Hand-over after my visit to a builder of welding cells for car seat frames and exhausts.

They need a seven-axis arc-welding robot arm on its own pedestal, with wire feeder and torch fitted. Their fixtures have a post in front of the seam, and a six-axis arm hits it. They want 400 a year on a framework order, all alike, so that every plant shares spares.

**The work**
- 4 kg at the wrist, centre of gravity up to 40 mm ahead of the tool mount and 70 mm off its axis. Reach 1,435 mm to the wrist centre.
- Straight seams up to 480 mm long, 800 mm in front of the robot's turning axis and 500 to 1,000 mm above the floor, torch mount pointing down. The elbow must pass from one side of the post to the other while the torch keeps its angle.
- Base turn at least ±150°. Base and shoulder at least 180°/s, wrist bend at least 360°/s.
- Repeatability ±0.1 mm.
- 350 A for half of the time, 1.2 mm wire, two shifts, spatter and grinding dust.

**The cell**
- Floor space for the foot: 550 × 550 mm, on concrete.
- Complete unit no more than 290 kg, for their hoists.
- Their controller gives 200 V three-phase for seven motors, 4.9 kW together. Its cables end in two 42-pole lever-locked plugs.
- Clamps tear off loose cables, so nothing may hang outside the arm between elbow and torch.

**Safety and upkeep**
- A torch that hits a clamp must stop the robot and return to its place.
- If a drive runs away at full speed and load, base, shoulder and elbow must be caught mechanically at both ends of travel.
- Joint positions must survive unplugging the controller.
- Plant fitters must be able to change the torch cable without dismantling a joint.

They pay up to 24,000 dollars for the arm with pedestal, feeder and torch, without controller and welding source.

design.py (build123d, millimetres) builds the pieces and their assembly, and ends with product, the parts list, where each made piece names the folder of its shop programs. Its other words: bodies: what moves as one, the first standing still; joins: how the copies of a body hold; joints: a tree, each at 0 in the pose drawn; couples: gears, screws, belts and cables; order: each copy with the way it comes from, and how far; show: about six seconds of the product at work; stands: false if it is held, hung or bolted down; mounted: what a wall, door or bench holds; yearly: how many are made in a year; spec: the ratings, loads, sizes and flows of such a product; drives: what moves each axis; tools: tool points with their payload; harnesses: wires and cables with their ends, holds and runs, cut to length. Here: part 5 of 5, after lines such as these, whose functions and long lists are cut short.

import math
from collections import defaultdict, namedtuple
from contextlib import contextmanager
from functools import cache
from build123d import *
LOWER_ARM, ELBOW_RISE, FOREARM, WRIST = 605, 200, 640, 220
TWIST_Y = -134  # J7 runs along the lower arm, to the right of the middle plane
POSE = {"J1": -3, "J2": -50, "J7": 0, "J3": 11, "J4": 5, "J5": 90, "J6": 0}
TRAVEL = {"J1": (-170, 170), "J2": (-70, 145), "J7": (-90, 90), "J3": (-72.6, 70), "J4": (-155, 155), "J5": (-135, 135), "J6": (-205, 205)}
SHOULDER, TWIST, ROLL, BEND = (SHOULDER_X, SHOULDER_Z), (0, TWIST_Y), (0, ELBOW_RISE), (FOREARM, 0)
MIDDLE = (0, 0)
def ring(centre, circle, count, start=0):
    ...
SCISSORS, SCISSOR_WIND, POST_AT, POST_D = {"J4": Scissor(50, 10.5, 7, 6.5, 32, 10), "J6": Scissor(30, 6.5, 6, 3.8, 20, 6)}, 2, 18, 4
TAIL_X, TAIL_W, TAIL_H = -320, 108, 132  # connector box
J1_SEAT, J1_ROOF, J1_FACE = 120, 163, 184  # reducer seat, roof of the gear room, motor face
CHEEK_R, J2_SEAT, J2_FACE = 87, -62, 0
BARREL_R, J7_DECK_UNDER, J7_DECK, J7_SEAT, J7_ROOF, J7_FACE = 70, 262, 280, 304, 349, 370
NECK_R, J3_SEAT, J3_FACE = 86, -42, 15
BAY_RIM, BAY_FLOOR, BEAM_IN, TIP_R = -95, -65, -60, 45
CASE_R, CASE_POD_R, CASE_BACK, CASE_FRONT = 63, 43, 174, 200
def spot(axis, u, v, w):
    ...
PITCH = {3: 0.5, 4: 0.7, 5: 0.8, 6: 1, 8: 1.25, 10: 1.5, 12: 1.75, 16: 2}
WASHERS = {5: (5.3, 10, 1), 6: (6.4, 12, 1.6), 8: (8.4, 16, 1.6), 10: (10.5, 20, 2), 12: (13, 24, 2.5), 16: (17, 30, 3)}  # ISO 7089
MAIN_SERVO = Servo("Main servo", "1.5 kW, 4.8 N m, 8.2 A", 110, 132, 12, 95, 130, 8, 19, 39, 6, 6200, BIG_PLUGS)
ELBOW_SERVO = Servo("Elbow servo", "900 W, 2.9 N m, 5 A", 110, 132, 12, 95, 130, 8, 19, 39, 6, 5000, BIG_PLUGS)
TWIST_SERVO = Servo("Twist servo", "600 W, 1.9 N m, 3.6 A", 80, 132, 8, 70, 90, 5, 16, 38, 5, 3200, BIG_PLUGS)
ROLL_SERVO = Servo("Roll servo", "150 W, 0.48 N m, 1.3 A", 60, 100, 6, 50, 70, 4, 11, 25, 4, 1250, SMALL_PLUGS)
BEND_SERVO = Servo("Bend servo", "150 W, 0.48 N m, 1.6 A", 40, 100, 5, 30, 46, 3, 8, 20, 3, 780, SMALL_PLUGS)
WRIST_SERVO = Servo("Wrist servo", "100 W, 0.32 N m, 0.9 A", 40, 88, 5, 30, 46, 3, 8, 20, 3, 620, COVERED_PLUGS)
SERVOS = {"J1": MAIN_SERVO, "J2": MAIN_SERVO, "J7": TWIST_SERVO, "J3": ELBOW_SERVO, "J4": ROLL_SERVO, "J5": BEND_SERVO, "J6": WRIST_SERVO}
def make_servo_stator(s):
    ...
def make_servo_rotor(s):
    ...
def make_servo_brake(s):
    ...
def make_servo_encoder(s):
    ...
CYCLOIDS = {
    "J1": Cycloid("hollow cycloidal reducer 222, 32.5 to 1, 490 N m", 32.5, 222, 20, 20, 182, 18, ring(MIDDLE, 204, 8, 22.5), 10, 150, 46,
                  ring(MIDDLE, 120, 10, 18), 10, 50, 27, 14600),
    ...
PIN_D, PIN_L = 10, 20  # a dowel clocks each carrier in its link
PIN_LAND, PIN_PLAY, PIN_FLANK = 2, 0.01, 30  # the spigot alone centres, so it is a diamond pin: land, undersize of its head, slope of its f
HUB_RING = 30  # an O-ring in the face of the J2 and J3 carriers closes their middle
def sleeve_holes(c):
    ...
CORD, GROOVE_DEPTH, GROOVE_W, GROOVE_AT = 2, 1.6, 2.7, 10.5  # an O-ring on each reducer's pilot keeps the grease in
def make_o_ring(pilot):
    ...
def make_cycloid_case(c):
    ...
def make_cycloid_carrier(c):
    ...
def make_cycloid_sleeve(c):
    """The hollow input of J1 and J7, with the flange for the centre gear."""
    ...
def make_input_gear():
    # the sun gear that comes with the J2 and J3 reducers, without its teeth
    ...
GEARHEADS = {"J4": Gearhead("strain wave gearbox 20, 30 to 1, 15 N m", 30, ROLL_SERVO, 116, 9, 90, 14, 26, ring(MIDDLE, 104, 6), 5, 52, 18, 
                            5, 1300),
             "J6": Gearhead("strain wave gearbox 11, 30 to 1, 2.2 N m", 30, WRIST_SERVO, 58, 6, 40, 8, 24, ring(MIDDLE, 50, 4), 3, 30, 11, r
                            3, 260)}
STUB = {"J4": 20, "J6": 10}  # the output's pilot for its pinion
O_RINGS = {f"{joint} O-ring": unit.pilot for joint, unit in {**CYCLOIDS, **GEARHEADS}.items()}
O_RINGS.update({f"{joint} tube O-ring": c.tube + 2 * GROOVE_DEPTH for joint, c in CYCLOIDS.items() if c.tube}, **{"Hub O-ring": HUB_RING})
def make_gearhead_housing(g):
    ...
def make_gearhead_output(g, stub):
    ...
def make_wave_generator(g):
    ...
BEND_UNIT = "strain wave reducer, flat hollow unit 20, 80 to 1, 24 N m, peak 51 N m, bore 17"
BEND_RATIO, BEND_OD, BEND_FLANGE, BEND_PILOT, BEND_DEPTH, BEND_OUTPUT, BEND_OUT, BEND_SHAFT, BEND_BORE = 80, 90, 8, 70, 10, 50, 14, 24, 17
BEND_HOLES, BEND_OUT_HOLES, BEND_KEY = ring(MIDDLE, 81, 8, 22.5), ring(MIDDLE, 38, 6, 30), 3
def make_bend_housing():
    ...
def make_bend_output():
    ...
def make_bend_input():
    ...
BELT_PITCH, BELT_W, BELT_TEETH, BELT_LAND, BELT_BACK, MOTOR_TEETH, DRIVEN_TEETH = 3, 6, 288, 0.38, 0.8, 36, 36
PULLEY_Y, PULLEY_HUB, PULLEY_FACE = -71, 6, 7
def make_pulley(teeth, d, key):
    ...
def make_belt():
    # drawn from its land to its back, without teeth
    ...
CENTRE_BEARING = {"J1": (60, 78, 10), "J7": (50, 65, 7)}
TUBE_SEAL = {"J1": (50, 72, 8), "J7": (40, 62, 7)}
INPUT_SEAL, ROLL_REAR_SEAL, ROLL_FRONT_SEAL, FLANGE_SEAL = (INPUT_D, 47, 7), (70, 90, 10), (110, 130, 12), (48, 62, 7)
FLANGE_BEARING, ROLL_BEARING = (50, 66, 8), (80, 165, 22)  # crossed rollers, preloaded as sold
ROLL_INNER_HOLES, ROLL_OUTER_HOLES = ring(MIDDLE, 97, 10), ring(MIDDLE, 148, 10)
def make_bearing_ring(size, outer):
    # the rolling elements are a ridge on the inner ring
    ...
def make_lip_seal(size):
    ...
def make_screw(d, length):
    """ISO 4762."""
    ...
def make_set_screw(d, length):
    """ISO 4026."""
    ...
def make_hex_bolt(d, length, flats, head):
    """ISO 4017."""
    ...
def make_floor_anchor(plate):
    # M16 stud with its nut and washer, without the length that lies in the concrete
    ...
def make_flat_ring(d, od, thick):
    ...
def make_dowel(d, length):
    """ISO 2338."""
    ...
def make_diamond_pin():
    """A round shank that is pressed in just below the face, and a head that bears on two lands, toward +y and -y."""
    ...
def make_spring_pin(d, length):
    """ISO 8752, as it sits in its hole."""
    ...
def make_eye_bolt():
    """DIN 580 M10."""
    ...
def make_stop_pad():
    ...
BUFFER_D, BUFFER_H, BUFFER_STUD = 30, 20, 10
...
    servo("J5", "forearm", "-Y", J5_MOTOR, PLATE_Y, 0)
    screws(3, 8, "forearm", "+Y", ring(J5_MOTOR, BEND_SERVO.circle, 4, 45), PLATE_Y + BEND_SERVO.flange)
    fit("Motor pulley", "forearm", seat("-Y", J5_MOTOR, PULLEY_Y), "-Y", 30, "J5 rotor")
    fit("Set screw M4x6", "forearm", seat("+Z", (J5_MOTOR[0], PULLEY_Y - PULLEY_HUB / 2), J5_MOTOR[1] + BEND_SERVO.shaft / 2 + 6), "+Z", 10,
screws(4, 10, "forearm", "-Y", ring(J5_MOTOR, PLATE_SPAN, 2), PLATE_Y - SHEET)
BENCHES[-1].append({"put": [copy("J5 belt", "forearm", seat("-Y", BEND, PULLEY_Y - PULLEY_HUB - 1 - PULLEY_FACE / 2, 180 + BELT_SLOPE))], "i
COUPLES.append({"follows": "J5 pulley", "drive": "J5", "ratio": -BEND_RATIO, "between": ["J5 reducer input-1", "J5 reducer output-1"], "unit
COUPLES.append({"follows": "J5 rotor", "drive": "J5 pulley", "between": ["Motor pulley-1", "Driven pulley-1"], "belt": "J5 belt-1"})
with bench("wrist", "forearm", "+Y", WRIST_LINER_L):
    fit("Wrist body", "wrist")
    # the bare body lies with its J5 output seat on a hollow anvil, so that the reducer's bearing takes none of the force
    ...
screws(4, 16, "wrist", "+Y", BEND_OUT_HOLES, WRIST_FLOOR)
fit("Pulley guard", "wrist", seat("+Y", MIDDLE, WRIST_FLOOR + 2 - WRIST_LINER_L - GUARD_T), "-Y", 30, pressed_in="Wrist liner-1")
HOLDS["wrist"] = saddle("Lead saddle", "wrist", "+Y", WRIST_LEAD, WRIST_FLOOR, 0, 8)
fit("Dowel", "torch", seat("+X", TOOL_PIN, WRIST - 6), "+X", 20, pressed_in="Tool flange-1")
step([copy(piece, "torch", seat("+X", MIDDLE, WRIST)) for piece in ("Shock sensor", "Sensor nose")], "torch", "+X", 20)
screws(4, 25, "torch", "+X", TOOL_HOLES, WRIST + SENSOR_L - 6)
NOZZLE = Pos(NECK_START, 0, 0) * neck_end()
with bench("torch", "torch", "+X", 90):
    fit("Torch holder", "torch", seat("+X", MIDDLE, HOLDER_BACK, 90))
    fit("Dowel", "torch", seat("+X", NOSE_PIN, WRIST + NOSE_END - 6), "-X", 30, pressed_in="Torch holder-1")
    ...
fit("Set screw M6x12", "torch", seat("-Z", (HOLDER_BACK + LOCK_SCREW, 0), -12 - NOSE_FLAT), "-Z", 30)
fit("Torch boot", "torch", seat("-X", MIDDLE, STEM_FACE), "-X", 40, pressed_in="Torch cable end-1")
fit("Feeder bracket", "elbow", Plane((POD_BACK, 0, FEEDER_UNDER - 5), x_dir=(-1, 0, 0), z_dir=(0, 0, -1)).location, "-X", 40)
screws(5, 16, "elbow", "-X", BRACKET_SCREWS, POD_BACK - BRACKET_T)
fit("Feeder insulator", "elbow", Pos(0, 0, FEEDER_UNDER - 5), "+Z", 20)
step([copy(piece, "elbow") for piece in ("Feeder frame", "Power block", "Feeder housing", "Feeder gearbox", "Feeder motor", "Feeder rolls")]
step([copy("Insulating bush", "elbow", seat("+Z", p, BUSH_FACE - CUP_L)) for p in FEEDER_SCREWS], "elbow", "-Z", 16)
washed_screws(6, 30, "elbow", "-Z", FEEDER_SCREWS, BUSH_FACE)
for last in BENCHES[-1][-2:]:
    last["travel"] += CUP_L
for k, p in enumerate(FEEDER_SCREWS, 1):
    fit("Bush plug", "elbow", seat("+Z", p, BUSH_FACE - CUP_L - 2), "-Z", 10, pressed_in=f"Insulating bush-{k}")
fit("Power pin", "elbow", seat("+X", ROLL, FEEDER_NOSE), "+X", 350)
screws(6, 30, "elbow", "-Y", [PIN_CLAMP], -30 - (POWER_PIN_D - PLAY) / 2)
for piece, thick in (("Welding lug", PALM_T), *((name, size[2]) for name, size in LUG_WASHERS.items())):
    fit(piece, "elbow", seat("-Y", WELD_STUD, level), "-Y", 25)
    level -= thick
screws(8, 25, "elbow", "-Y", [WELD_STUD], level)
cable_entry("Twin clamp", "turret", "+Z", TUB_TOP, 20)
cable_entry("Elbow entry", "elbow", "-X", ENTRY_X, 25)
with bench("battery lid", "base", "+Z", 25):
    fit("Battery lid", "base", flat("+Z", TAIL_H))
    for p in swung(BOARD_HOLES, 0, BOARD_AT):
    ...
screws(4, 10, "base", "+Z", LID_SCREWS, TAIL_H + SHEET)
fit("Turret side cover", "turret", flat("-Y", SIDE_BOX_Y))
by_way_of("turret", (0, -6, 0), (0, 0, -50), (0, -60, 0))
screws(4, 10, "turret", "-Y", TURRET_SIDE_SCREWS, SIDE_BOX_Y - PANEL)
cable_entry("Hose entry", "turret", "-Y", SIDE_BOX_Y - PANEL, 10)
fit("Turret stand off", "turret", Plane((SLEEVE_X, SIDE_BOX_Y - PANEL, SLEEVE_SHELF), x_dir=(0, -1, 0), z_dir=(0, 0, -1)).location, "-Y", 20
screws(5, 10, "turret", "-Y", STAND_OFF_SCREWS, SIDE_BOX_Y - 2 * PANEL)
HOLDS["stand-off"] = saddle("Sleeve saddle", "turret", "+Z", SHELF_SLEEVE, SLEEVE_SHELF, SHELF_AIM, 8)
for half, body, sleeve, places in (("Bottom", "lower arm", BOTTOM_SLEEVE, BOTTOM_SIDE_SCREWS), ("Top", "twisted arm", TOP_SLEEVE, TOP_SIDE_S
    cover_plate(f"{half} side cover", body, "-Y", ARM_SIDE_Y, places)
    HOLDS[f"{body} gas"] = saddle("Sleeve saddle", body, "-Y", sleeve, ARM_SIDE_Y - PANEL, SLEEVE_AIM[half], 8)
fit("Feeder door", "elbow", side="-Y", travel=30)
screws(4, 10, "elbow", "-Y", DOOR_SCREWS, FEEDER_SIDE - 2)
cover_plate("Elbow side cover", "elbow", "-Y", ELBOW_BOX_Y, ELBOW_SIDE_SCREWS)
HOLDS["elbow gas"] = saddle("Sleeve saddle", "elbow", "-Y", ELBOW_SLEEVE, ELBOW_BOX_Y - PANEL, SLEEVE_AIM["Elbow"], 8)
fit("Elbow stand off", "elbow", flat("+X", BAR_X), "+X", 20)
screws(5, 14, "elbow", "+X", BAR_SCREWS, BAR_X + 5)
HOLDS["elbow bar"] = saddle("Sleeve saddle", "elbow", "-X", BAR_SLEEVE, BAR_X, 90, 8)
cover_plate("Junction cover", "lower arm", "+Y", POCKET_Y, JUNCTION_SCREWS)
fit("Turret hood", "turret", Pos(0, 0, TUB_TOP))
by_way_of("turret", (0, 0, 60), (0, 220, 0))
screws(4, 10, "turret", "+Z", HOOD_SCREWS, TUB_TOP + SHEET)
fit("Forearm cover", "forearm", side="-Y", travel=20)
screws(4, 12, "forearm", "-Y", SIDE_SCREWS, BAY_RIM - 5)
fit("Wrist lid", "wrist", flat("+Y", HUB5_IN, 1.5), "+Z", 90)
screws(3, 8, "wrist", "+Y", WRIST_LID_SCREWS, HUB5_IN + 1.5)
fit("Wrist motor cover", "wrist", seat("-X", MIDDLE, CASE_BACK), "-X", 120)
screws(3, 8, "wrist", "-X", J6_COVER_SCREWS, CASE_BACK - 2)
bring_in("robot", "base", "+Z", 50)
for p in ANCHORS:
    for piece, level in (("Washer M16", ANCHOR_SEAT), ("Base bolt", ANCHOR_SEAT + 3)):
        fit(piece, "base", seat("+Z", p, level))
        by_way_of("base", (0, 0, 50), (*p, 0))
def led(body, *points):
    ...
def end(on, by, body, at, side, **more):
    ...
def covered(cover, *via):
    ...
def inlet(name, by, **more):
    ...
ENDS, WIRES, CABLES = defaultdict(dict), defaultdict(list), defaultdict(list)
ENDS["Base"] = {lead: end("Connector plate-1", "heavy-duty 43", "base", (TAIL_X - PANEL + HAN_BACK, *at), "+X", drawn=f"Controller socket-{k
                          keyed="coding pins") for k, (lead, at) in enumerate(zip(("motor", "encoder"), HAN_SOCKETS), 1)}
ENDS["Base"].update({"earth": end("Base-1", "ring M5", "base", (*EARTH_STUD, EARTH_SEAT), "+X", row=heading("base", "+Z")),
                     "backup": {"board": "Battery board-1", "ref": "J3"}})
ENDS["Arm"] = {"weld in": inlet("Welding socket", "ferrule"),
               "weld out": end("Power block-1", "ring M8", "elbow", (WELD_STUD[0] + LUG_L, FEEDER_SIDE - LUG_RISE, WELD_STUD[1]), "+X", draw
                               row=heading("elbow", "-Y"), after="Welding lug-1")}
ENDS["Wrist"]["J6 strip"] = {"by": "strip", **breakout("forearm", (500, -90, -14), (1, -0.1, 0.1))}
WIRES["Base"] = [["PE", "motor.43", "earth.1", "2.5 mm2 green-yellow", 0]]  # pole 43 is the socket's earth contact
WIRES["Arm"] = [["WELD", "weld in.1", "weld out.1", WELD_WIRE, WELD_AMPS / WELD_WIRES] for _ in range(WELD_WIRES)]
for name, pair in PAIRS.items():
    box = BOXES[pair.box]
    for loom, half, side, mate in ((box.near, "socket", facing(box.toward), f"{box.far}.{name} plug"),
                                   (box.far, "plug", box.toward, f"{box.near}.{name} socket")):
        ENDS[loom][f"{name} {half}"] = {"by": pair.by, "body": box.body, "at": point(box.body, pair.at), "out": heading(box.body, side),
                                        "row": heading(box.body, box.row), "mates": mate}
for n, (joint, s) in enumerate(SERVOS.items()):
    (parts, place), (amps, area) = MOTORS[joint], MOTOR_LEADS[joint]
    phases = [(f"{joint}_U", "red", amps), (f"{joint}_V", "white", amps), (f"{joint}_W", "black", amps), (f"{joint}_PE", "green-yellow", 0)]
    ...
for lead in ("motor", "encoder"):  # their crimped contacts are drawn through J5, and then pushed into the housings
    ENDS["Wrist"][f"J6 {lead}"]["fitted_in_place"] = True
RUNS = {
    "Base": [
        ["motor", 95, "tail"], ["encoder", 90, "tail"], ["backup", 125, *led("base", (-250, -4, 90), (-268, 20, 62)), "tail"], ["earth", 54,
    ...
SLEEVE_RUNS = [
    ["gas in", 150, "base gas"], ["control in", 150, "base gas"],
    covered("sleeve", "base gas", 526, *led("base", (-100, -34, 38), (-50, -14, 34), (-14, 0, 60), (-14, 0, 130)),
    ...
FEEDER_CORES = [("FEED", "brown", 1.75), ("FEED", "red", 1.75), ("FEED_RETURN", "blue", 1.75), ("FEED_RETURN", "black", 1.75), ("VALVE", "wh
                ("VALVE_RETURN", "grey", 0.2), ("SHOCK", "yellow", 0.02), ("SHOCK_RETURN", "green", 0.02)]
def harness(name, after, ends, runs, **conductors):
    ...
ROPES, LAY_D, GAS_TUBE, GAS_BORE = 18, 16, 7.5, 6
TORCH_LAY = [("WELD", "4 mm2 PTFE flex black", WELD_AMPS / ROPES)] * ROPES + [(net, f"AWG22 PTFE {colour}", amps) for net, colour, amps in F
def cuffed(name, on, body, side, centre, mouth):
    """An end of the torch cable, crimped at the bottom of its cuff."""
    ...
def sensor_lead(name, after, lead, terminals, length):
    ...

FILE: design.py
HARNESSES = [
    *(harness(loom, after, ENDS[loom], RUNS[loom], wires=WIRES[loom], cables=CABLES[loom])
      for loom, after in (("Base", "@connector plate"), ("Arm", "Power pin-1"), ("Wrist", "Power pin-1"))),
    harness("Feeder supply", "Power pin-1",
            {"gas in": inlet("Gas union", "fitting"), "control in": inlet("Feeder socket", "solder", pitch=1.3),
             "gas out": end("Feeder housing-1", "fitting", "elbow", spot("Y", *GAS_PORT, FEEDER_SIDE), "-Y"),
             "control out": end("Feeder housing-1", "M12 8", "elbow", spot("Y", *CONTROL_PORT, FEEDER_SIDE), "-Y")}, SLEEVE_RUNS,
            cables=[{"kind": "PU hose 6x4 black", "d": 6, "from": "gas in", "to": "gas out"},
                    {"kind": "8x0.25 PTFE robot cable", "d": 5.2, "from": "control in", "to": "control out",
                     "cores": [[name, str(k), str(k), colour, amps] for k, (name, colour, amps) in enumerate(FEEDER_CORES, 1)]}]),
    harness("Torch cable", "Power pin-1", {"pin": cuffed("pin cuff", "Power pin-1", "elbow", "+X", ROLL, FEEDER_NOSE + POWER_BOOT_L),
                                           "stem": cuffed("stem cuff", "Torch cable end-1", "torch", "-X", MIDDLE, STEM_FACE - STEM_L)},
            [["pin", 18, "pin cuff"], ["stem cuff", 18, "stem"],
             covered("spiral", "pin cuff", 776, *led("forearm", (200, 0, 0), (400, 2, 18), (560, 2, 28), (630, 1, -30)), *led("torch", (110, 0, 0)), "stem cuff")],
            wires=[[net, f"pin.{k}", f"stem.{k}", size, amps] for k, (net, size, amps) in enumerate(TORCH_LAY, 1)],
            cables=[{"kind": f"black gas hose {GAS_TUBE}x{GAS_BORE} with wire liner", "d": GAS_TUBE, "from": "pin", "to": "stem"}]),
    sensor_lead("Sensor lead", "Torch boot-1", end("Shock sensor-1", "lead", "torch", (WRIST - 5, 18.5, 0), "-X", pitch=1.3, row=heading("torch", "+Z")),
                end("Torch boot-1", "spring", "torch", (STEM_FACE - BOOT_STEP, 16.5, 0), "+X", pitch=2.5, row=heading("torch", "+Z")), 60),
    sensor_lead("Sensor tail", "Power pin-1", end("Power pin-1", "lead", "elbow", (FEEDER_NOSE + 14, 0, ELBOW_RISE + 15), "+Z", pitch=1.3),
                end("Feeder housing-1", "spring", "elbow", (FEEDER_FRONT, *SENSOR_PORT), "+X", pitch=2.5, row=heading("elbow", "+Z")), 45),
    harness("Battery lead", "Battery pack-1",
            {"pack": end("Battery pack-1", "lead", "base", (BATTERY_AT[0] - 20, BATTERY_AT[1], TAIL_H - 18), "-Z", pitch=2),
             "socket": {"board": "Battery board-1", "ref": "J1"}},
            [["pack", 85, "socket"]], wires=[["PACK1", "pack.1", "socket.1", "AWG26 red", 0.01], ["GND", "pack.2", "socket.2", "AWG26 black", 0.01]])]


def every(piece, shape):
    return [place * shape for place in PLACES[piece]]


if __name__ == "__main__":
    assembly = Compound(children=[
        *every("Pedestal foot", make_plate("Pedestal foot")),  # Pedestal foot
        *every("Pedestal wall", make_angle("Pedestal wall")),  # Pedestal wall
        *every("Pedestal top", make_plate("Pedestal top")),  # Pedestal top
        *every("Floor anchor", make_floor_anchor(PEDESTAL_T)),  # Floor anchor
        *every("Base", make_base()),  # Base
        *every("Stop pin", make_round("Stop pin")),  # Stop pin
        *every("Stop sleeve", make_flat_ring(*STOP_SLEEVE)),  # Stop sleeve
        *every("Carrier dowel", make_diamond_pin()),  # Carrier dowel
        *every("J1 guard tube", make_round("J1 guard tube")),  # J1 guard tube
        *every("J1 tube liner", make_round("J1 tube liner")),  # J1 tube liner
        *every("Turret", make_turret()),  # Turret
        *every("J1 tube seal", make_lip_seal(TUBE_SEAL["J1"])),  # J1 tube seal
        *every("J1 gear bearing outer", make_bearing_ring(CENTRE_BEARING["J1"], outer=True)),  # J1 gear bearing outer
        *every("J1 gear bearing inner", make_bearing_ring(CENTRE_BEARING["J1"], outer=False)),  # J1 gear bearing inner
        *every("J1 reducer case", make_cycloid_case(CYCLOIDS["J1"])),  # J1 reducer case
        *every("J1 reducer carrier", make_cycloid_carrier(CYCLOIDS["J1"])),  # J1 reducer carrier
        *every("J1 reducer input", make_cycloid_sleeve(CYCLOIDS["J1"])),  # J1 reducer input
        *every("J1 O-ring", make_o_ring(O_RINGS["J1 O-ring"])),  # J1 O-ring
        *every("J1 tube O-ring", make_o_ring(O_RINGS["J1 tube O-ring"])),  # J1 tube O-ring
        *every("J1 wheel", make_gear(GEARS["J1 wheel"])),  # J1 wheel
        *every("Trunk saddle", make_saddle(SADDLES["Trunk saddle"])),  # Trunk saddle
        *every("Hose saddle", make_saddle(SADDLES["Hose saddle"])),  # Hose saddle
        *every("Loom saddle", make_saddle(SADDLES["Loom saddle"])),  # Loom saddle
        *every("Branch saddle", make_saddle(SADDLES["Branch saddle"])),  # Branch saddle
        *every("Main servo stator", make_servo_stator(MAIN_SERVO)),  # Main servo stator
        *every("Main servo brake", make_servo_brake(MAIN_SERVO)),  # Main servo brake
        *every("Main servo encoder", make_servo_encoder(MAIN_SERVO)),  # Main servo encoder
        *every("Main servo rotor", make_servo_rotor(MAIN_SERVO)),  # Main servo rotor
        *every("J1 pinion", make_gear(GEARS["J1 pinion"])),  # J1 pinion
        *every("End washer", make_round("End washer")),  # End washer
        *every("Conduit flange", make_conduit_flange()),  # Conduit flange
        *every("Lifting eye", make_eye_bolt()),  # Lifting eye
        *every("Grease nipple", make_grease_nipple()),  # Grease nipple
        *every("Grease plug", make_grease_plug()),  # Grease plug
        *every("Name plate", make_plate("Name plate")),  # Name plate
        *every("Lead grommet", make_grommet(8, LEAD_HOLE_D, ROOF)),  # Lead grommet
        *every("Input seal", make_lip_seal(INPUT_SEAL)),  # Input seal
        *every("J2 reducer case", make_cycloid_case(CYCLOIDS["J2"])),  # J2 reducer case
        *every("J2 reducer carrier", make_cycloid_carrier(CYCLOIDS["J2"])),  # J2 reducer carrier
        *every("J2 reducer input", make_input_gear()),  # J2 reducer input
        *every("J2 O-ring", make_o_ring(O_RINGS["J2 O-ring"])),  # J2 O-ring
        *every("Hub O-ring", make_o_ring(HUB_RING)),  # Hub O-ring
        *every("Motor cover", make_cover("Motor cover")),  # Motor cover
        *every("Lower arm bottom", make_lower_arm_bottom()),  # Lower arm bottom
        *every("Stop pad", make_stop_pad()),  # Stop pad
        *every("Stop buffer", make_stop_buffer()),  # Stop buffer
        *every("Stop damper", make_stop_damper()),  # Stop damper
        *every("J7 guard tube", make_round("J7 guard tube")),  # J7 guard tube
        *every("J7 tube liner", make_round("J7 tube liner")),  # J7 tube liner
        *every("Twist gear case", make_twist_gear_case()),  # Twist gear case
        *every("Dowel", make_dowel(4, 12)),  # Dowel
        *every("Lower arm top", make_lower_arm_top()),  # Lower arm top
        *every("J7 tube seal", make_lip_seal(TUBE_SEAL["J7"])),  # J7 tube seal
        *every("J7 gear bearing outer", make_bearing_ring(CENTRE_BEARING["J7"], outer=True)),  # J7 gear bearing outer
        *every("J7 gear bearing inner", make_bearing_ring(CENTRE_BEARING["J7"], outer=False)),  # J7 gear bearing inner
        *every("J7 reducer case", make_cycloid_case(CYCLOIDS["J7"])),  # J7 reducer case
        *every("J7 reducer carrier", make_cycloid_carrier(CYCLOIDS["J7"])),  # J7 reducer carrier
        *every("J7 reducer input", make_cycloid_sleeve(CYCLOIDS["J7"])),  # J7 reducer input
        *every("J7 O-ring", make_o_ring(O_RINGS["J7 O-ring"])),  # J7 O-ring
        *every("J7 tube O-ring", make_o_ring(O_RINGS["J7 tube O-ring"])),  # J7 tube O-ring
        *every("J7 wheel", make_gear(GEARS["J7 wheel"])),  # J7 wheel
        *every("Twist servo stator", make_servo_stator(TWIST_SERVO)),  # Twist servo stator
        *every("Twist servo brake", make_servo_brake(TWIST_SERVO)),  # Twist servo brake
        *every("Twist servo encoder", make_servo_encoder(TWIST_SERVO)),  # Twist servo encoder
        *every("Twist servo rotor", make_servo_rotor(TWIST_SERVO)),  # Twist servo rotor
        *every("J7 pinion", make_gear(GEARS["J7 pinion"])),  # J7 pinion
        *every("Twist motor cover", make_cover("Twist motor cover")),  # Twist motor cover
        *every("Elbow housing", make_elbow_housing()),  # Elbow housing
        *every("Blind grommet", make_grommet(0, SPARE_HOLE_D, BOX_WALL)),  # Blind grommet
        *every("J3 reducer case", make_cycloid_case(CYCLOIDS["J3"])),  # J3 reducer case
        *every("J3 reducer carrier", make_cycloid_carrier(CYCLOIDS["J3"])),  # J3 reducer carrier
        *every("J3 reducer input", make_input_gear()),  # J3 reducer input
        *every("J3 O-ring", make_o_ring(O_RINGS["J3 O-ring"])),  # J3 O-ring
        *every("Elbow servo stator", make_servo_stator(ELBOW_SERVO)),  # Elbow servo stator
        *every("Elbow servo brake", make_servo_brake(ELBOW_SERVO)),  # Elbow servo brake
        *every("Elbow servo encoder", make_servo_encoder(ELBOW_SERVO)),  # Elbow servo encoder
        *every("Elbow servo rotor", make_servo_rotor(ELBOW_SERVO)),  # Elbow servo rotor
        *every("Roll rear seal", make_lip_seal(ROLL_REAR_SEAL)),  # Roll rear seal
        *every("Roll bearing carrier", make_round("Roll bearing carrier")),  # Roll bearing carrier
        *every("Roll front seal", make_lip_seal(ROLL_FRONT_SEAL)),  # Roll front seal
        *every("Roll bearing outer", make_bearing_ring(ROLL_BEARING, outer=True)),  # Roll bearing outer
        *every("Roll bearing inner", make_bearing_ring(ROLL_BEARING, outer=False)),  # Roll bearing inner
        *every("Roll shaft", make_round("Roll shaft")),  # Roll shaft
        *every("J4 wheel", make_gear(GEARS["J4 wheel"])),  # J4 wheel
        *every("J4 gearhead housing", make_gearhead_housing(GEARHEADS["J4"])),  # J4 gearhead housing
        *every("J4 gearhead output", make_gearhead_output(GEARHEADS["J4"], STUB["J4"])),  # J4 gearhead output
        *every("J4 wave generator", make_wave_generator(GEARHEADS["J4"])),  # J4 wave generator
        *every("J4 O-ring", make_o_ring(O_RINGS["J4 O-ring"])),  # J4 O-ring
        *every("J4 pinion", make_gear(GEARS["J4 pinion"])),  # J4 pinion
        *every("J4 scissor gear", make_gear(GEARS["J4 scissor gear"])),  # J4 scissor gear
        *every("J4 scissor spring", make_scissor_spring("J4")),  # J4 scissor spring

        *every("J4 spring post", make_spring_pin(POST_D, SCISSORS["J4"].post)),  # J4 spring post
        *every("Roll servo stator", make_servo_stator(ROLL_SERVO)),  # Roll servo stator
        *every("Roll servo brake", make_servo_brake(ROLL_SERVO)),  # Roll servo brake
        *every("Roll servo encoder", make_servo_encoder(ROLL_SERVO)),  # Roll servo encoder
        *every("Roll servo rotor", make_servo_rotor(ROLL_SERVO)),  # Roll servo rotor
        *every("Tall branch saddle", make_saddle(SADDLES["Tall branch saddle"])),  # Tall branch saddle
        *every("Guide pipe", make_round("Guide pipe")),  # Guide pipe
        *every("Forearm", make_forearm()),  # Forearm
        *every("Tall lead saddle", make_saddle(SADDLES["Tall lead saddle"])),  # Tall lead saddle
        *every("J5 reducer housing", make_bend_housing()),  # J5 reducer housing
        *every("J5 reducer output", make_bend_output()),  # J5 reducer output
        *every("J5 reducer input", make_bend_input()),  # J5 reducer input
        *every("Driven pulley", make_pulley(DRIVEN_TEETH, BEND_SHAFT, BEND_KEY)),  # Driven pulley
        *every("J5 motor plate", make_plate("J5 motor plate")),  # J5 motor plate
        *every("Bend servo stator", make_servo_stator(BEND_SERVO)),  # Bend servo stator
        *every("Bend servo brake", make_servo_brake(BEND_SERVO)),  # Bend servo brake
        *every("Bend servo encoder", make_servo_encoder(BEND_SERVO)),  # Bend servo encoder
        *every("Bend servo rotor", make_servo_rotor(BEND_SERVO)),  # Bend servo rotor
        *every("Wrist servo stator", make_servo_stator(WRIST_SERVO)),  # Wrist servo stator
        *every("Wrist servo brake", make_servo_brake(WRIST_SERVO)),  # Wrist servo brake
        *every("Wrist servo encoder", make_servo_encoder(WRIST_SERVO)),  # Wrist servo encoder
        *every("Wrist servo rotor", make_servo_rotor(WRIST_SERVO)),  # Wrist servo rotor
        *every("Motor pulley", make_pulley(MOTOR_TEETH, BEND_SERVO.shaft, BEND_SERVO.key)),  # Motor pulley
        *every("J5 belt", make_belt()),  # J5 belt
        *every("Wrist body", make_wrist_body()),  # Wrist body
        *every("J6 gearhead housing", make_gearhead_housing(GEARHEADS["J6"])),  # J6 gearhead housing
        *every("J6 gearhead output", make_gearhead_output(GEARHEADS["J6"], STUB["J6"])),  # J6 gearhead output
        *every("J6 wave generator", make_wave_generator(GEARHEADS["J6"])),  # J6 wave generator
        *every("J6 O-ring", make_o_ring(O_RINGS["J6 O-ring"])),  # J6 O-ring
        *every("J6 pinion", make_gear(GEARS["J6 pinion"])),  # J6 pinion
        *every("J6 scissor gear", make_gear(GEARS["J6 scissor gear"])),  # J6 scissor gear
        *every("J6 scissor spring", make_scissor_spring("J6")),  # J6 scissor spring
        *every("J6 spring post", make_spring_pin(POST_D, SCISSORS["J6"].post)),  # J6 spring post
        *every("Flange bearing outer", make_bearing_ring(FLANGE_BEARING, outer=True)),  # Flange bearing outer
        *every("Flange bearing inner", make_bearing_ring(FLANGE_BEARING, outer=False)),  # Flange bearing inner
        *every("Wrist gear cover", make_wrist_gear_cover()),  # Wrist gear cover
        *every("Tool flange", make_round("Tool flange")),  # Tool flange
        *every("Flange key", make_key()),  # Flange key
        *every("J6 wheel", make_gear(GEARS["J6 wheel"])),  # J6 wheel
        *every("Bearing retainer", make_round("Bearing retainer")),  # Bearing retainer
        *every("Flange nut", make_round("Flange nut")),  # Flange nut
        *every("Flange seal", make_lip_seal(FLANGE_SEAL)),  # Flange seal
        *every("Pulley guard", make_round("Pulley guard")),  # Pulley guard
        *every("Wrist liner", make_round("Wrist liner")),  # Wrist liner
        *every("Lead saddle", make_saddle(SADDLES["Lead saddle"])),  # Lead saddle
        *every("Shock sensor", make_shock_sensor()),  # Shock sensor
        *every("Sensor nose", make_sensor_nose()),  # Sensor nose
        *every("Insulating sleeve", make_round("Insulating sleeve")),  # Insulating sleeve
        *every("Torch holder", make_torch_holder()),  # Torch holder
        *every("Torch body", make_round("Torch body")),  # Torch body
        *every("Torch neck", make_torch_neck()),  # Torch neck
        *every("Neck insulation", make_neck_insulation()),  # Neck insulation
        *every("Neck conductor", make_neck_conductor()),  # Neck conductor
        *every("Neck liner", make_neck_liner()),  # Neck liner
        *every("Torch insulator", make_round("Torch insulator")),  # Torch insulator
        *every("Tip holder", make_round("Tip holder")),  # Tip holder
        *every("Contact tip", make_round("Contact tip")),  # Contact tip
        *every("Nozzle insulator", make_nozzle_insulator()),  # Nozzle insulator
        *every("Gas nozzle", make_round("Gas nozzle")),  # Gas nozzle
        *every("Torch cable end", make_cable_end()),  # Torch cable end
        *every("Torch boot", make_torch_boot()),  # Torch boot
        *every("Feeder bracket", make_angle("Feeder bracket")),  # Feeder bracket
        *every("Feeder insulator", make_plate("Feeder insulator")),  # Feeder insulator
        *every("Feeder frame", make_feeder_frame()),  # Feeder frame
        *every("Power block", make_power_block()),  # Power block
        *every("Welding lug", make_welding_lug()),  # Welding lug
        *every("Lug washer", make_flat_ring(*LUG_WASHERS["Lug washer"])),  # Lug washer
        *every("Lug spring washer", make_flat_ring(*LUG_WASHERS["Lug spring washer"])),  # Lug spring washer
        *every("Feeder housing", make_feeder_housing()),  # Feeder housing
        *every("Feeder door", make_feeder_door()),  # Feeder door
        *every("Power pin", make_power_pin()),  # Power pin
        *every("Feeder gearbox", make_feeder_gearbox()),  # Feeder gearbox
        *every("Feeder motor", make_feeder_motor()),  # Feeder motor
        *every("Feeder rolls", make_feeder_rolls()),  # Feeder rolls
        *every("Insulating bush", make_round("Insulating bush")),  # Insulating bush
        *every("Bush plug", make_bush_plug()),  # Bush plug
        *every("Connector plate", make_plate("Connector plate")),  # Connector plate
        *every("Controller socket", make_han_socket()),  # Controller socket
        *every("Welding socket", make_inlet("Welding socket")),  # Welding socket
        *every("Gas union", make_inlet("Gas union")),  # Gas union
        *every("Feeder socket", make_inlet("Feeder socket")),  # Feeder socket
        *every("Battery lid", make_plate("Battery lid")),  # Battery lid
        *every("Standoff", make_flat_ring(3, 4.2, 8)),  # Standoff
        *every("Battery board", make_battery_board()),  # Battery board
        *every("Battery pack", make_battery_pack()),  # Battery pack
        *every("Turret side cover", make_plate("Turret side cover")),  # Turret side cover
        *every("Twin clamp", make_cable_entry(ENTRIES["Twin clamp"])),  # Twin clamp
        *every("Elbow entry", make_cable_entry(ENTRIES["Elbow entry"])),  # Elbow entry
        *every("Hose entry", make_cable_entry(ENTRIES["Hose entry"])),  # Hose entry
        *every("Turret stand off", make_angle("Turret stand off")),  # Turret stand off
        *every("Sleeve saddle", make_saddle(SADDLES["Sleeve saddle"])),  # Sleeve saddle
        *every("Bottom side cover", make_plate("Bottom side cover")),  # Bottom side cover
        *every("Conduit saddle", make_saddle(SADDLES["Conduit saddle"])),  # Conduit saddle
        *every("Top side cover", make_plate("Top side cover")),  # Top side cover
        *every("Elbow side cover", make_plate("Elbow side cover")),  # Elbow side cover
        *every("Elbow stand off", make_plate("Elbow stand off")),  # Elbow stand off
        *every("Junction cover", make_plate("Junction cover")),  # Junction cover
        *every("Turret hood", make_cover("Turret hood")),  # Turret hood
        *every("Forearm cover", make_forearm_cover()),  # Forearm cover
        *every("Wrist lid", make_plate("Wrist lid")),  # Wrist lid
        *every("Wrist motor cover", make_cover("Wrist motor cover")),  # Wrist motor cover
        *every("Washer M5", make_flat_ring(*WASHERS[5])),  # Washer M5
        *every("Washer M6", make_flat_ring(*WASHERS[6])),  # Washer M6
        *every("Washer M8", make_flat_ring(*WASHERS[8])),  # Washer M8
        *every("Washer M10", make_flat_ring(*WASHERS[10])),  # Washer M10
        *every("Washer M12", make_flat_ring(*WASHERS[12])),  # Washer M12
        *every("Washer M16", make_flat_ring(*WASHERS[16])),  # Washer M16
        *every("Base bolt", make_hex_bolt(16, 45, 24, 10)),  # Base bolt
        *every("Screw M3x6", make_screw(3, 6)),  # Screw M3x6
        *every("Screw M3x8", make_screw(3, 8)),  # Screw M3x8
        *every("Screw M3x10", make_screw(3, 10)),  # Screw M3x10
        *every("Screw M3x12", make_screw(3, 12)),  # Screw M3x12
        *every("Set screw M4x6", make_set_screw(4, 6)),  # Set screw M4x6
        *every("Screw M4x8", make_screw(4, 8)),  # Screw M4x8
        *every("Screw M4x10", make_screw(4, 10)),  # Screw M4x10
        *every("Screw M4x12", make_screw(4, 12)),  # Screw M4x12
        *every("Screw M4x16", make_screw(4, 16)),  # Screw M4x16
        *every("Screw M4x20", make_screw(4, 20)),  # Screw M4x20
        *every("Screw M4x25", make_screw(4, 25)),  # Screw M4x25
        *every("Screw M5x6", make_screw(5, 6)),  # Screw M5x6
        *every("Screw M5x8", make_screw(5, 8)),  # Screw M5x8
        *every("Screw M5x10", make_screw(5, 10)),  # Screw M5x10
        *every("Screw M5x12", make_screw(5, 12)),  # Screw M5x12
        *every("Screw M5x14", make_screw(5, 14)),  # Screw M5x14
        *every("Screw M5x16", make_screw(5, 16)),  # Screw M5x16
        *every("Screw M5x20", make_screw(5, 20)),  # Screw M5x20
        *every("Screw M5x25", make_screw(5, 25)),  # Screw M5x25
        *every("Screw M5x45", make_screw(5, 45)),  # Screw M5x45
        *every("Set screw M6x12", make_set_screw(6, 12)),  # Set screw M6x12
        *every("Screw M6x16", make_screw(6, 16)),  # Screw M6x16
        *every("Screw M6x20", make_screw(6, 20)),  # Screw M6x20
        *every("Screw M6x25", make_screw(6, 25)),  # Screw M6x25
        *every("Screw M6x30", make_screw(6, 30)),  # Screw M6x30
        *every("Screw M8x10", make_screw(8, 10)),  # Screw M8x10
        *every("Screw M8x25", make_screw(8, 25)),  # Screw M8x25
        *every("Screw M8x30", make_screw(8, 30)),  # Screw M8x30
        *every("Screw M10x12", make_screw(10, 12)),  # Screw M10x12
        *every("Screw M10x25", make_screw(10, 25)),  # Screw M10x25
        *every("Screw M10x30", make_screw(10, 30)),  # Screw M10x30
        *every("Screw M10x35", make_screw(10, 35)),  # Screw M10x35
        *every("Screw M12x35", make_screw(12, 35)),  # Screw M12x35
    ])


# ---- What is made and what is bought
WHITE, DARK, STEEL = "#f1f1e4 paint", "#2e2c33 paint", "mild steel S235"
# The A356 castings that carry load are ordered from the foundry in temper T6, the bottom half of the lower arm in EN-GJS-500-7
MADE = {
    ("cast iron", WHITE): ["Base"], ("ductile iron", WHITE): ["Turret", "Lower arm bottom"],
    ("aluminium A356", WHITE): ["Twist gear case", "Lower arm top", "Elbow housing", "Forearm", "Forearm cover", "Wrist body",
                                "Roll bearing carrier", "Wrist gear cover"],
    ("case-hardening steel 16MnCr5", "ground steel"): list(GEARS),
    ("steel C45", "bright steel"): ["J1 guard tube", "J7 guard tube", "Roll shaft", "End washer"],
    ("alloy steel 42CrMo4", "blackened steel"): ["Tool flange", "Stop pin"], ("spring steel", "bright steel"): ["J4 scissor spring", "J6 scissor spring"],
    ("acetal (POM)", "black plastic"): ["Guide pipe"], ("aluminium 6061-T6", "aluminium"): ["Wrist liner"],
    ("aluminium 6061-T6", "black anodised"): ["Torch holder"], ("phenolic laminate", "#7a4a26 plastic"): ["Insulating sleeve", "Insulating bush"],
    ("PTFE", "white plastic"): ["Torch insulator"],
    ("brass C360", "brass"): ["Torch body", "Tip holder"], ("copper", "chrome"): ["Gas nozzle"], ("copper", "copper"): ["Contact tip"],
    (STEEL, DARK): ["Pedestal foot", "Pedestal wall", "Pedestal top", "Name plate"],
    (STEEL, "zinc steel"): ["Turret stand off", "Feeder bracket", "J5 motor plate"],
    (STEEL, WHITE): ["Connector plate", "Battery lid", "Turret side cover", "Junction cover", "Bottom side cover", "Top side cover", "Elbow side cover",
                     "Elbow stand off", "Wrist lid"],
    ("acetal (POM)", "grey plastic"): ["Feeder insulator"], ("PC-ABS V0", "black plastic"): ["Motor cover"],
    ("PC-ABS V0", "#f1f1e4 plastic"): ["Twist motor cover", "Turret hood", "Wrist motor cover"], ("FR4", "green"): ["Battery board"],
    ("steel C45", "blackened steel"): ["Bearing retainer", "Flange nut"], ("acetal (POM)", "white plastic"): ["J1 tube liner", "J7 tube liner", "Pulley guard"]}


def tapped(places, d, top, floor, axis="Z", pitch=None, male=False):
    return [{"male": male, "d": d, "pitch": pitch or PITCH[d], "from": list(spot(axis, *p, top)), "to": list(spot(axis, *p, floor))} for p in places]


def bought(name, material, finish, grams, threads=None, **more):
    return {"bought": name, "material": material, "finish": finish, "grams": round(grams, 1), **({"threads": threads} if threads else {}), **more}


PIECES = {name: {"folder": name.lower().replace(" ", "_"), "material": material, "finish": finish} for (material, finish), names in MADE.items()
          for name in names}
# Threads that are cut on the lathe: male, diameter, pitch, from, to
LATHE_THREADS = {"Torch body": [(True, 16, 1.5, 0, 11), (False, CONDUCTOR_D, 1, BODY_L, 31)], "Tip holder": [(True, 10, 1, 0, 7), (False, 6, 1, 61, 51)],
                 "Contact tip": [(True, 6, 1, 0, 6)], "Gas nozzle": [(False, 18, 1, 0, 10.5)],
                 "Tool flange": [(True, FLANGE_BEARING[0], 1, *FLANGE_THREAD)], "Flange nut": [(False, FLANGE_BEARING[0], 1, 0, NUT_L)]}
for name, threads in LATHE_THREADS.items():
    PIECES[name]["threads"] = [t for male, d, pitch, a, b in threads for t in tapped([MIDDLE], d, a, b, pitch=pitch, male=male)]
HUB_SCREWS = ("Screw M12x35", "Screw M10x30")
PIECES.update({name: {"bought": name.replace("Set screw", "ISO4026").replace("Screw", "ISO4762"),
                      "finish": "zinc steel" if name in HUB_SCREWS else "blackened steel"}
               for name in PLACES if name.startswith(("Screw", "Set screw"))})
PIECES.update({f"Washer M{d}": {"bought": f"ISO7089 M{d}"} for d in WASHERS})
for s in dict.fromkeys(SERVOS.values()):
    unit = f"AC servo motor 200 V {s.bought}, to {5000 if s.frame > 40 else 6000} rpm, with 24 V spring brake and absolute encoder"
    if s in (SERVOS["J1"], SERVOS["J7"]):  # their shafts stand in the grease of the gear rooms
        unit += ", oil-sealed shaft"
    PIECES[f"{s.label} stator"] = bought(unit, "aluminium", "black paint", 0.55 * s.grams)
    PIECES[f"{s.label} rotor"] = bought(unit, "steel", "bright steel", 0.22 * s.grams, tapped([MIDDLE], 6, s.reach, s.reach - 16) if s.shaft > 12 else None)
    PIECES[f"{s.label} brake"] = bought(unit, "steel", "blackened steel", 0.18 * s.grams)
    PIECES[f"{s.label} encoder"] = bought(unit, "PBT", "black plastic", 0.05 * s.grams)
for joint, c in CYCLOIDS.items():
    PIECES[f"{joint} reducer case"] = bought(c.bought, "alloy steel", WHITE, 0.42 * c.grams)
    PIECES[f"{joint} reducer carrier"] = bought(c.bought, "alloy steel", "ground steel", 0.54 * c.grams,
                                                tapped(c.carrier_holes, c.carrier_screw, c.out, c.out - 2 * c.carrier_screw))
    PIECES[f"{joint} reducer input"] = bought(c.bought, "hardened steel", "ground steel", 0.04 * c.grams if c.tube else 150,
                                              tapped(sleeve_holes(c), 5, -c.sleeve, -c.depth - 0.1) if c.tube else None)
for joint, g in GEARHEADS.items():
    PIECES[f"{joint} gearhead housing"] = bought(g.bought, "aluminium", "aluminium", 0.665 * g.grams,
                                                 tapped(ring(MIDDLE, g.servo.circle, 4, 45), g.servo.screw, -g.back, 3 * g.servo.screw - g.back))
    PIECES[f"{joint} gearhead output"] = bought(g.bought, "bearing steel", "ground steel", 0.3 * g.grams,
                                                tapped(g.out_holes, g.out_screw, g.out, g.out - 2.5 * g.out_screw))
    PIECES[f"{joint} wave generator"] = bought(g.bought, "alloy steel", "bright steel", 0.035 * g.grams)
for name, kind, size, grams in (("J1 gear bearing", "thin section bearing", CENTRE_BEARING["J1"], 110),
                                ("J7 gear bearing", "thin section bearing", CENTRE_BEARING["J7"], 52),
                                ("Flange bearing", "sealed slim crossed roller bearing", FLANGE_BEARING, 84),
                                ("Roll bearing", "bolted crossed roller bearing", ROLL_BEARING, 2600)):
    unit = f"{kind} {size[0]} x {size[1]} x {size[2]}" + (", C3" if size in CENTRE_BEARING.values() else ", preloaded")
    PIECES[f"{name} outer"] = bought(unit, "bearing steel", "ground steel", 0.57 * grams)
    PIECES[f"{name} inner"] = bought(unit, "bearing steel", "ground steel", 0.43 * grams,
                                     tapped(ROLL_INNER_HOLES, 5, size[2], 0) if size == ROLL_BEARING else None)
SEALS = {"J1 tube seal": TUBE_SEAL["J1"], "J7 tube seal": TUBE_SEAL["J7"], "Input seal": INPUT_SEAL, "Roll rear seal": ROLL_REAR_SEAL,
         "Roll front seal": ROLL_FRONT_SEAL, "Flange seal": FLANGE_SEAL}
PIECES.update({name: bought(f"rotary shaft seal {d} x {od} x {w}, type A, nbr", "rubber", "black rubber", od * w / 24) for name, (d, od, w) in SEALS.items()})
PIECES.update({name: bought(f"O-ring {pilot - 2 * CORD:.0f} x {CORD}, NBR 70", "rubber NBR", "black rubber", pilot / 80) for name, pilot in O_RINGS.items()})
PIECES.update({name: bought(f"split cable saddle clamp {s.d}, {s.rise} high", "PA6", "#dcdcd4 plastic", 0.03 * s.d * (s.rise + 12))
               for name, s in SADDLES.items()})
FEEDER = "four-roll feed unit with gear motor 24 V 80 W and gas valve"
NECK = "swan neck for robot MIG torch, 45 degrees, 350 A, air-cooled, insulated and jacketed"
SENSOR = "torch shock sensor, hollow, 30 N trip, 24 V contact"
PIECES.update({
    "J5 reducer housing": bought(BEND_UNIT, "alloy steel", WHITE, 480), "J5 reducer input": bought(BEND_UNIT, "alloy steel", "bright steel", 75),

    "J5 reducer output": bought(BEND_UNIT, "bearing steel", "ground steel", 190, tapped(BEND_OUT_HOLES, 4, BEND_OUT, BEND_OUT - 11)),
    "Driven pulley": bought(f"timing pulley HTD 3M, {DRIVEN_TEETH} teeth, 6 mm belt, bore {BEND_SHAFT}, keyway", "aluminium 6061", "aluminium", 21,
                            tapped([(0, PULLEY_HUB / 2)], 4, BEND_SHAFT / 2 + 6, BEND_SHAFT / 2, "Y")),
    "Motor pulley": bought(f"timing pulley HTD 3M, {MOTOR_TEETH} teeth, 6 mm belt, bore 8, keyway", "aluminium 6061", "aluminium", 25,
                           tapped([(0, PULLEY_HUB / 2)], 4, 10, 4, "Y")),
    "J5 belt": bought(f"timing belt round-tooth 3 mm, 6 wide, endless, {BELT_TEETH * BELT_PITCH} long, {BELT_TEETH} teeth", "rubber", "black rubber", 12,
                      flexible=True),
    "Base bolt": {"bought": "ISO4017 M16x45"},
    "Floor anchor": bought("wedge anchor M16 with nut and washer", "steel", "blackened steel", 110),
    "Dowel": {"bought": "ISO2338 4x12"}, "Standoff": {"bought": "STANDOFF M3x8"},
    "Carrier dowel": bought(f"diamond locating pin {PIN_D} x {PIN_L}, shank p6, head g6, lands {PIN_LAND} wide", "hardened steel", "ground steel", 9.6),
    **{f"{joint} spring post": bought(f"slotted spring pin ISO8752 {POST_D} x {s.post}", "spring steel", "blackened steel", 0.06 * s.post)
       for joint, s in SCISSORS.items()},
    "Grease plug": bought("taper screw plug DIN906 M10x1, steel, hexagon socket 5", "steel", "blackened steel", 4,
                          tapped([MIDDLE], PLUG_D, 0, -PLUG_L, pitch=PLUG_PITCH, male=True)),
    "Stop sleeve": bought("urethane bush 16 x 20 x 14", "polyurethane", "#c9a55a plastic", 2),
    "Lead grommet": bought("split rubber grommet 8 x 32 x 10", "rubber", "black rubber", 13),
    "Blind grommet": bought("blind rubber grommet 24 x 9", "rubber", "black rubber", 7),
    "Flange key": bought("parallel key DIN6885 A 4 x 4 x 8", "steel C45", "bright steel", 0.9),
    "Lifting eye": bought("eye bolt DIN580 M10, 230 kg, steel C15E, zinc-plated", "steel", "zinc steel", 110, tapped([MIDDLE], 10, 0, -17, male=True)),
    "Grease nipple": bought("grease nipple DIN71412 A M6", "steel", "zinc steel", 3, tapped([MIDDLE], 6, 0, -5.5, male=True)),
    "Stop pad": bought("urethane stop buffer 20 x 12 with steel washer", "polyurethane", "#c9a55a plastic", 5),
    "Stop buffer": bought(f"urethane stop buffer {BUFFER_D} x {BUFFER_H}, 90 Shore A, bonded to a steel plate with stud M8", "polyurethane", "#ece6cc plastic", 32,
                          tapped([MIDDLE], 8, 0, -BUFFER_STUD, male=True)),
    "Stop damper": bought(f"crash damper {DAMPER_D} x {DAMPER_L}, one-time stop buffer of hard copolyester elastomer, 560 J in 25 mm, 37 kN at most, "
                          f"with steel stud M{DAMPER_THREAD}", "TPE", "#ece6cc plastic", 60, tapped([MIDDLE], DAMPER_THREAD, 0, -DAMPER_STUD, male=True)),
    "Conduit flange": bought(f"split conduit flange {GLAND_D}", "PA6", "black plastic", 12),
    "Twin clamp": bought("split twin cable clamp, 2 x 17, with rubber inserts", "PA6", "black plastic", 20),
    "Elbow entry": bought("split cable entry frame 98 x 58, for a cut-out 65 x 36, with grommets 17, 9 and 9, IP54", "PA6", "black plastic", 85),
    "Hose entry": bought("split cable entry plate 48 x 48, with grommet 12", "PA6", "black plastic", 12),
    "Controller socket": bought("heavy-duty panel socket, 42 poles and earth, 250 V 10 A, with locking lever", "aluminium", "grey paint", 190),
    "Welding socket": bought("welding current panel socket 70-95, 400 A", "brass", "black plastic", 130),
    "Gas union": bought("bulkhead gas union for 6 mm hose", "brass", "brass", 35),
    "Feeder socket": bought("circular panel socket, 8 poles, 5 A", "brass", "nickel", 25),
    "Battery pack": bought("lithium battery pack 3.6 V 5.2 Ah, primary, in holder with leads", "ABS", "black plastic", 50),
    "Feeder frame": bought(FEEDER, "aluminium", "aluminium", 830, tapped(FEEDER_SCREWS, 6, FEEDER_UNDER, FEEDER_UNDER + 15)),
    "Power block": bought(FEEDER, "brass", "brass", 830,
                          tapped([WELD_STUD], 8, FEEDER_SIDE, -12, "Y") + tapped([PIN_CLAMP], 6, FEEDER_SIDE, -POWER_PIN_D / 2, "Y")),
    "Welding lug": bought("tubular crimp lug 70 mm2, hole 8.4, tinned copper, with shrink sleeve", "copper", "black rubber", 45),
    "Lug washer": bought("large washer ISO7093 M8", "steel", "zinc steel", 6),
    "Lug spring washer": bought("conical spring washer DIN6796 M8", "spring steel", "zinc steel", 3),
    "Bush plug": bought("ribbed blanking plug 13, insulating", "LDPE", "black plastic", 1),
    "Feeder housing": bought(FEEDER, "PA6-GF30", "#4a1414 plastic", 450, tapped(DOOR_SCREWS, 4, FEEDER_SIDE, FEEDER_SIDE + 10, "Y")),
    "Feeder door": bought("insulating door of the feed unit, smoked polycarbonate", "PC", "#26222a plastic", 55),
    "Feeder gearbox": bought(FEEDER, "aluminium", "aluminium", 900), "Feeder motor": bought(FEEDER, "steel", "black paint", 1100),
    "Feeder rolls": bought(FEEDER, "steel", "ground steel", 340),
    "Neck liner": bought("steel spiral liner 1.6 x 4 for 1.2 welding wire, with flat head, cut to length", "spring steel", "bright steel", 20, flexible=True),
    "Shock sensor": bought(SENSOR, "aluminium", "black paint", 480), "Sensor nose": bought(SENSOR, "aluminium", "black paint", 80),
    "Torch neck": bought(NECK, "stainless steel", "chrome", 90), "Neck insulation": bought(NECK, "PTFE", "white plastic", 16),
    "Neck conductor": bought(NECK, "copper", "copper", 190,
                             [*tapped([MIDDLE], CONDUCTOR_D, -CONDUCTOR_TAIL, 14 - CONDUCTOR_TAIL, "X", pitch=1, male=True),
                              *({"male": male, "d": d, "pitch": 1, "from": list((neck_end() * Pos(0, 0, CONDUCTOR_END)).position),
                                 "to": list((neck_end() * Pos(0, 0, to)).position)} for male, d, to in ((True, CONDUCTOR_D, RING_END), (False, 10, -9)))]),
    "Nozzle insulator": bought("nozzle insulator for 350 A MIG torch, brass and moulded thermoset", "brass", "brass", 26,
                               tapped([MIDDLE], CONDUCTOR_D, 0, 12, pitch=1) + tapped([MIDDLE], 18, 34, 24, pitch=1, male=True)),
    "Power pin": bought("power pin of the torch cable, 13 mm, with boot and sensor lead, 350 A", "brass", "black rubber", 90),
    "Torch boot": bought("soft rubber boot of the torch cable, with two sensor terminals", "rubber", "black rubber", 18),
    "Torch cable end": bought("torch cable connector with insulated stem, 350 A", "brass", "black rubber", 150, tapped([MIDDLE], 16, 0, 15, pitch=1.5))})

AXES = [("J1", "base", "turret", (0, 0, J1_SEAT), "+Z"), ("J2", "turret", "lower arm", (0, J2_SEAT, 0), "+Y"),
        ("J7", "lower arm", "twisted arm", (0, TWIST_Y, J7_SEAT), "+Z"),
        ("J3", "twisted arm", "elbow", (0, J3_SEAT, 0), "+Y"), ("J4", "elbow", "forearm", (ROLL_BEARING_X + 11, 0, 0), "+X"),
        ("J5", "forearm", "wrist", (0, BEAM_IN, 0), "+Y"),
        ("J6", "wrist", "torch", (CASE_FRONT - 8, 0, 0), "+X")]
# Rated and peak torque at the joint (the lesser of what motor and reducer give, with cycloidal gears 85% efficient and strain
# wave gears 75%), and speed
RATINGS = {"J1": (470, 900, 210), "J2": (570, 1200, 210), "J7": (180, 400, 180), "J3": (245, 600, 210), "J4": (23, 57, 420), "J5": (24, 51, 420),
           "J6": (3.6, 7.5, 600)}
# The taught job: a straight fillet weld 480 long, 800 in front of J1. The torch keeps its angle while J7 swings the elbow
# from one side to the other, as it would round a post. Each point gives J1, J2, J7, J3, J4, J5 and J6.
APPROACH, RETREAT = (19.2, 14.1, -48, 29.3, 13.3, 51.9, -36.2), (-13.6, 37.5, 48, 11.7, -33.1, 55.9, 47.8)
SEAM = [(18.6, 19.5, -48, 33.2, 20.4, 45.3, -42.3), (14.3, 17, -36, 33.9, 14.6, 43.1, -31.2), (9.6, 16.2, -24, 33.6, 9.8, 41.9, -20.9),
        (4.8, 16.9, -12, 32.4, 5.3, 41.2, -10.6), (0, 18.9, 0, 30.1, 0, 41, 0), (-4.6, 22.3, 12, 27.1, -6.9, 41.3, 11.7),
        (-8.8, 27.3, 24, 23.4, -16, 42.5, 24.8), (-12, 34.1, 36, 19.5, -27.6, 45.3, 39.3), (-13.8, 43, 48, 15.5, -41, 50.6, 54.2)]


def move(seconds, angles, **how):
    return {"move": {joint: round(angle - drawn, 1) for (joint, drawn), angle in zip(POSE.items(), angles)}, "seconds": seconds, **how}


product = {
    "name": "Seven-axis arc welding robot", "yearly": 400, "pieces": PIECES, "bodies": BODIES, "joins": JOINS, "couples": COUPLES, "order": BENCHES[0],
    "harnesses": HARNESSES,
    "joints": [{"name": joint, "type": "hinge", "on": on, "moves": moves, "at": point(moves, at), "axis": heading(moves, side),
                "range": [round(end - POSE[joint], 1) for end in TRAVEL[joint]]}
               for joint, on, moves, at, side in AXES] + SPINDLES,
    "drives": [{"joint": joint, "by": [MOTORS[joint][0][0], MOTORS[joint][0][3]], "rated": rated, "peak": peak, "speed": speed, "brake": True}
               for joint, (rated, peak, speed) in RATINGS.items()],
    "tools": [{"on": "Tool flange-1", "at": point("torch", WRIST, 0, 0), "payload_kg": 4}],
    "show": [move(1.3, APPROACH), move(0.4, SEAM[0]), *(move(0.4, angles, steady=True) for angles in SEAM[1:]), move(0.4, RETREAT), move(1.3, POSE.values())],
    "stands": False, "mounted": ["Pedestal foot-1", *ANCHOR_BOLTS],
    "spec": {"grams": 264800, "volts": 200, "watts": 4900, "mates": [["Tool flange-1", "PCD 56"]],
             "flows": [{"of": "argon", "bar": 0.2, "in": point("torch", STEM_FACE - STEM_L + CUFF_L + 3, 0, 0),
                        "out": list((F6 * NOZZLE * Pos(5, 0, 72)).position), "bore": 1}]}}
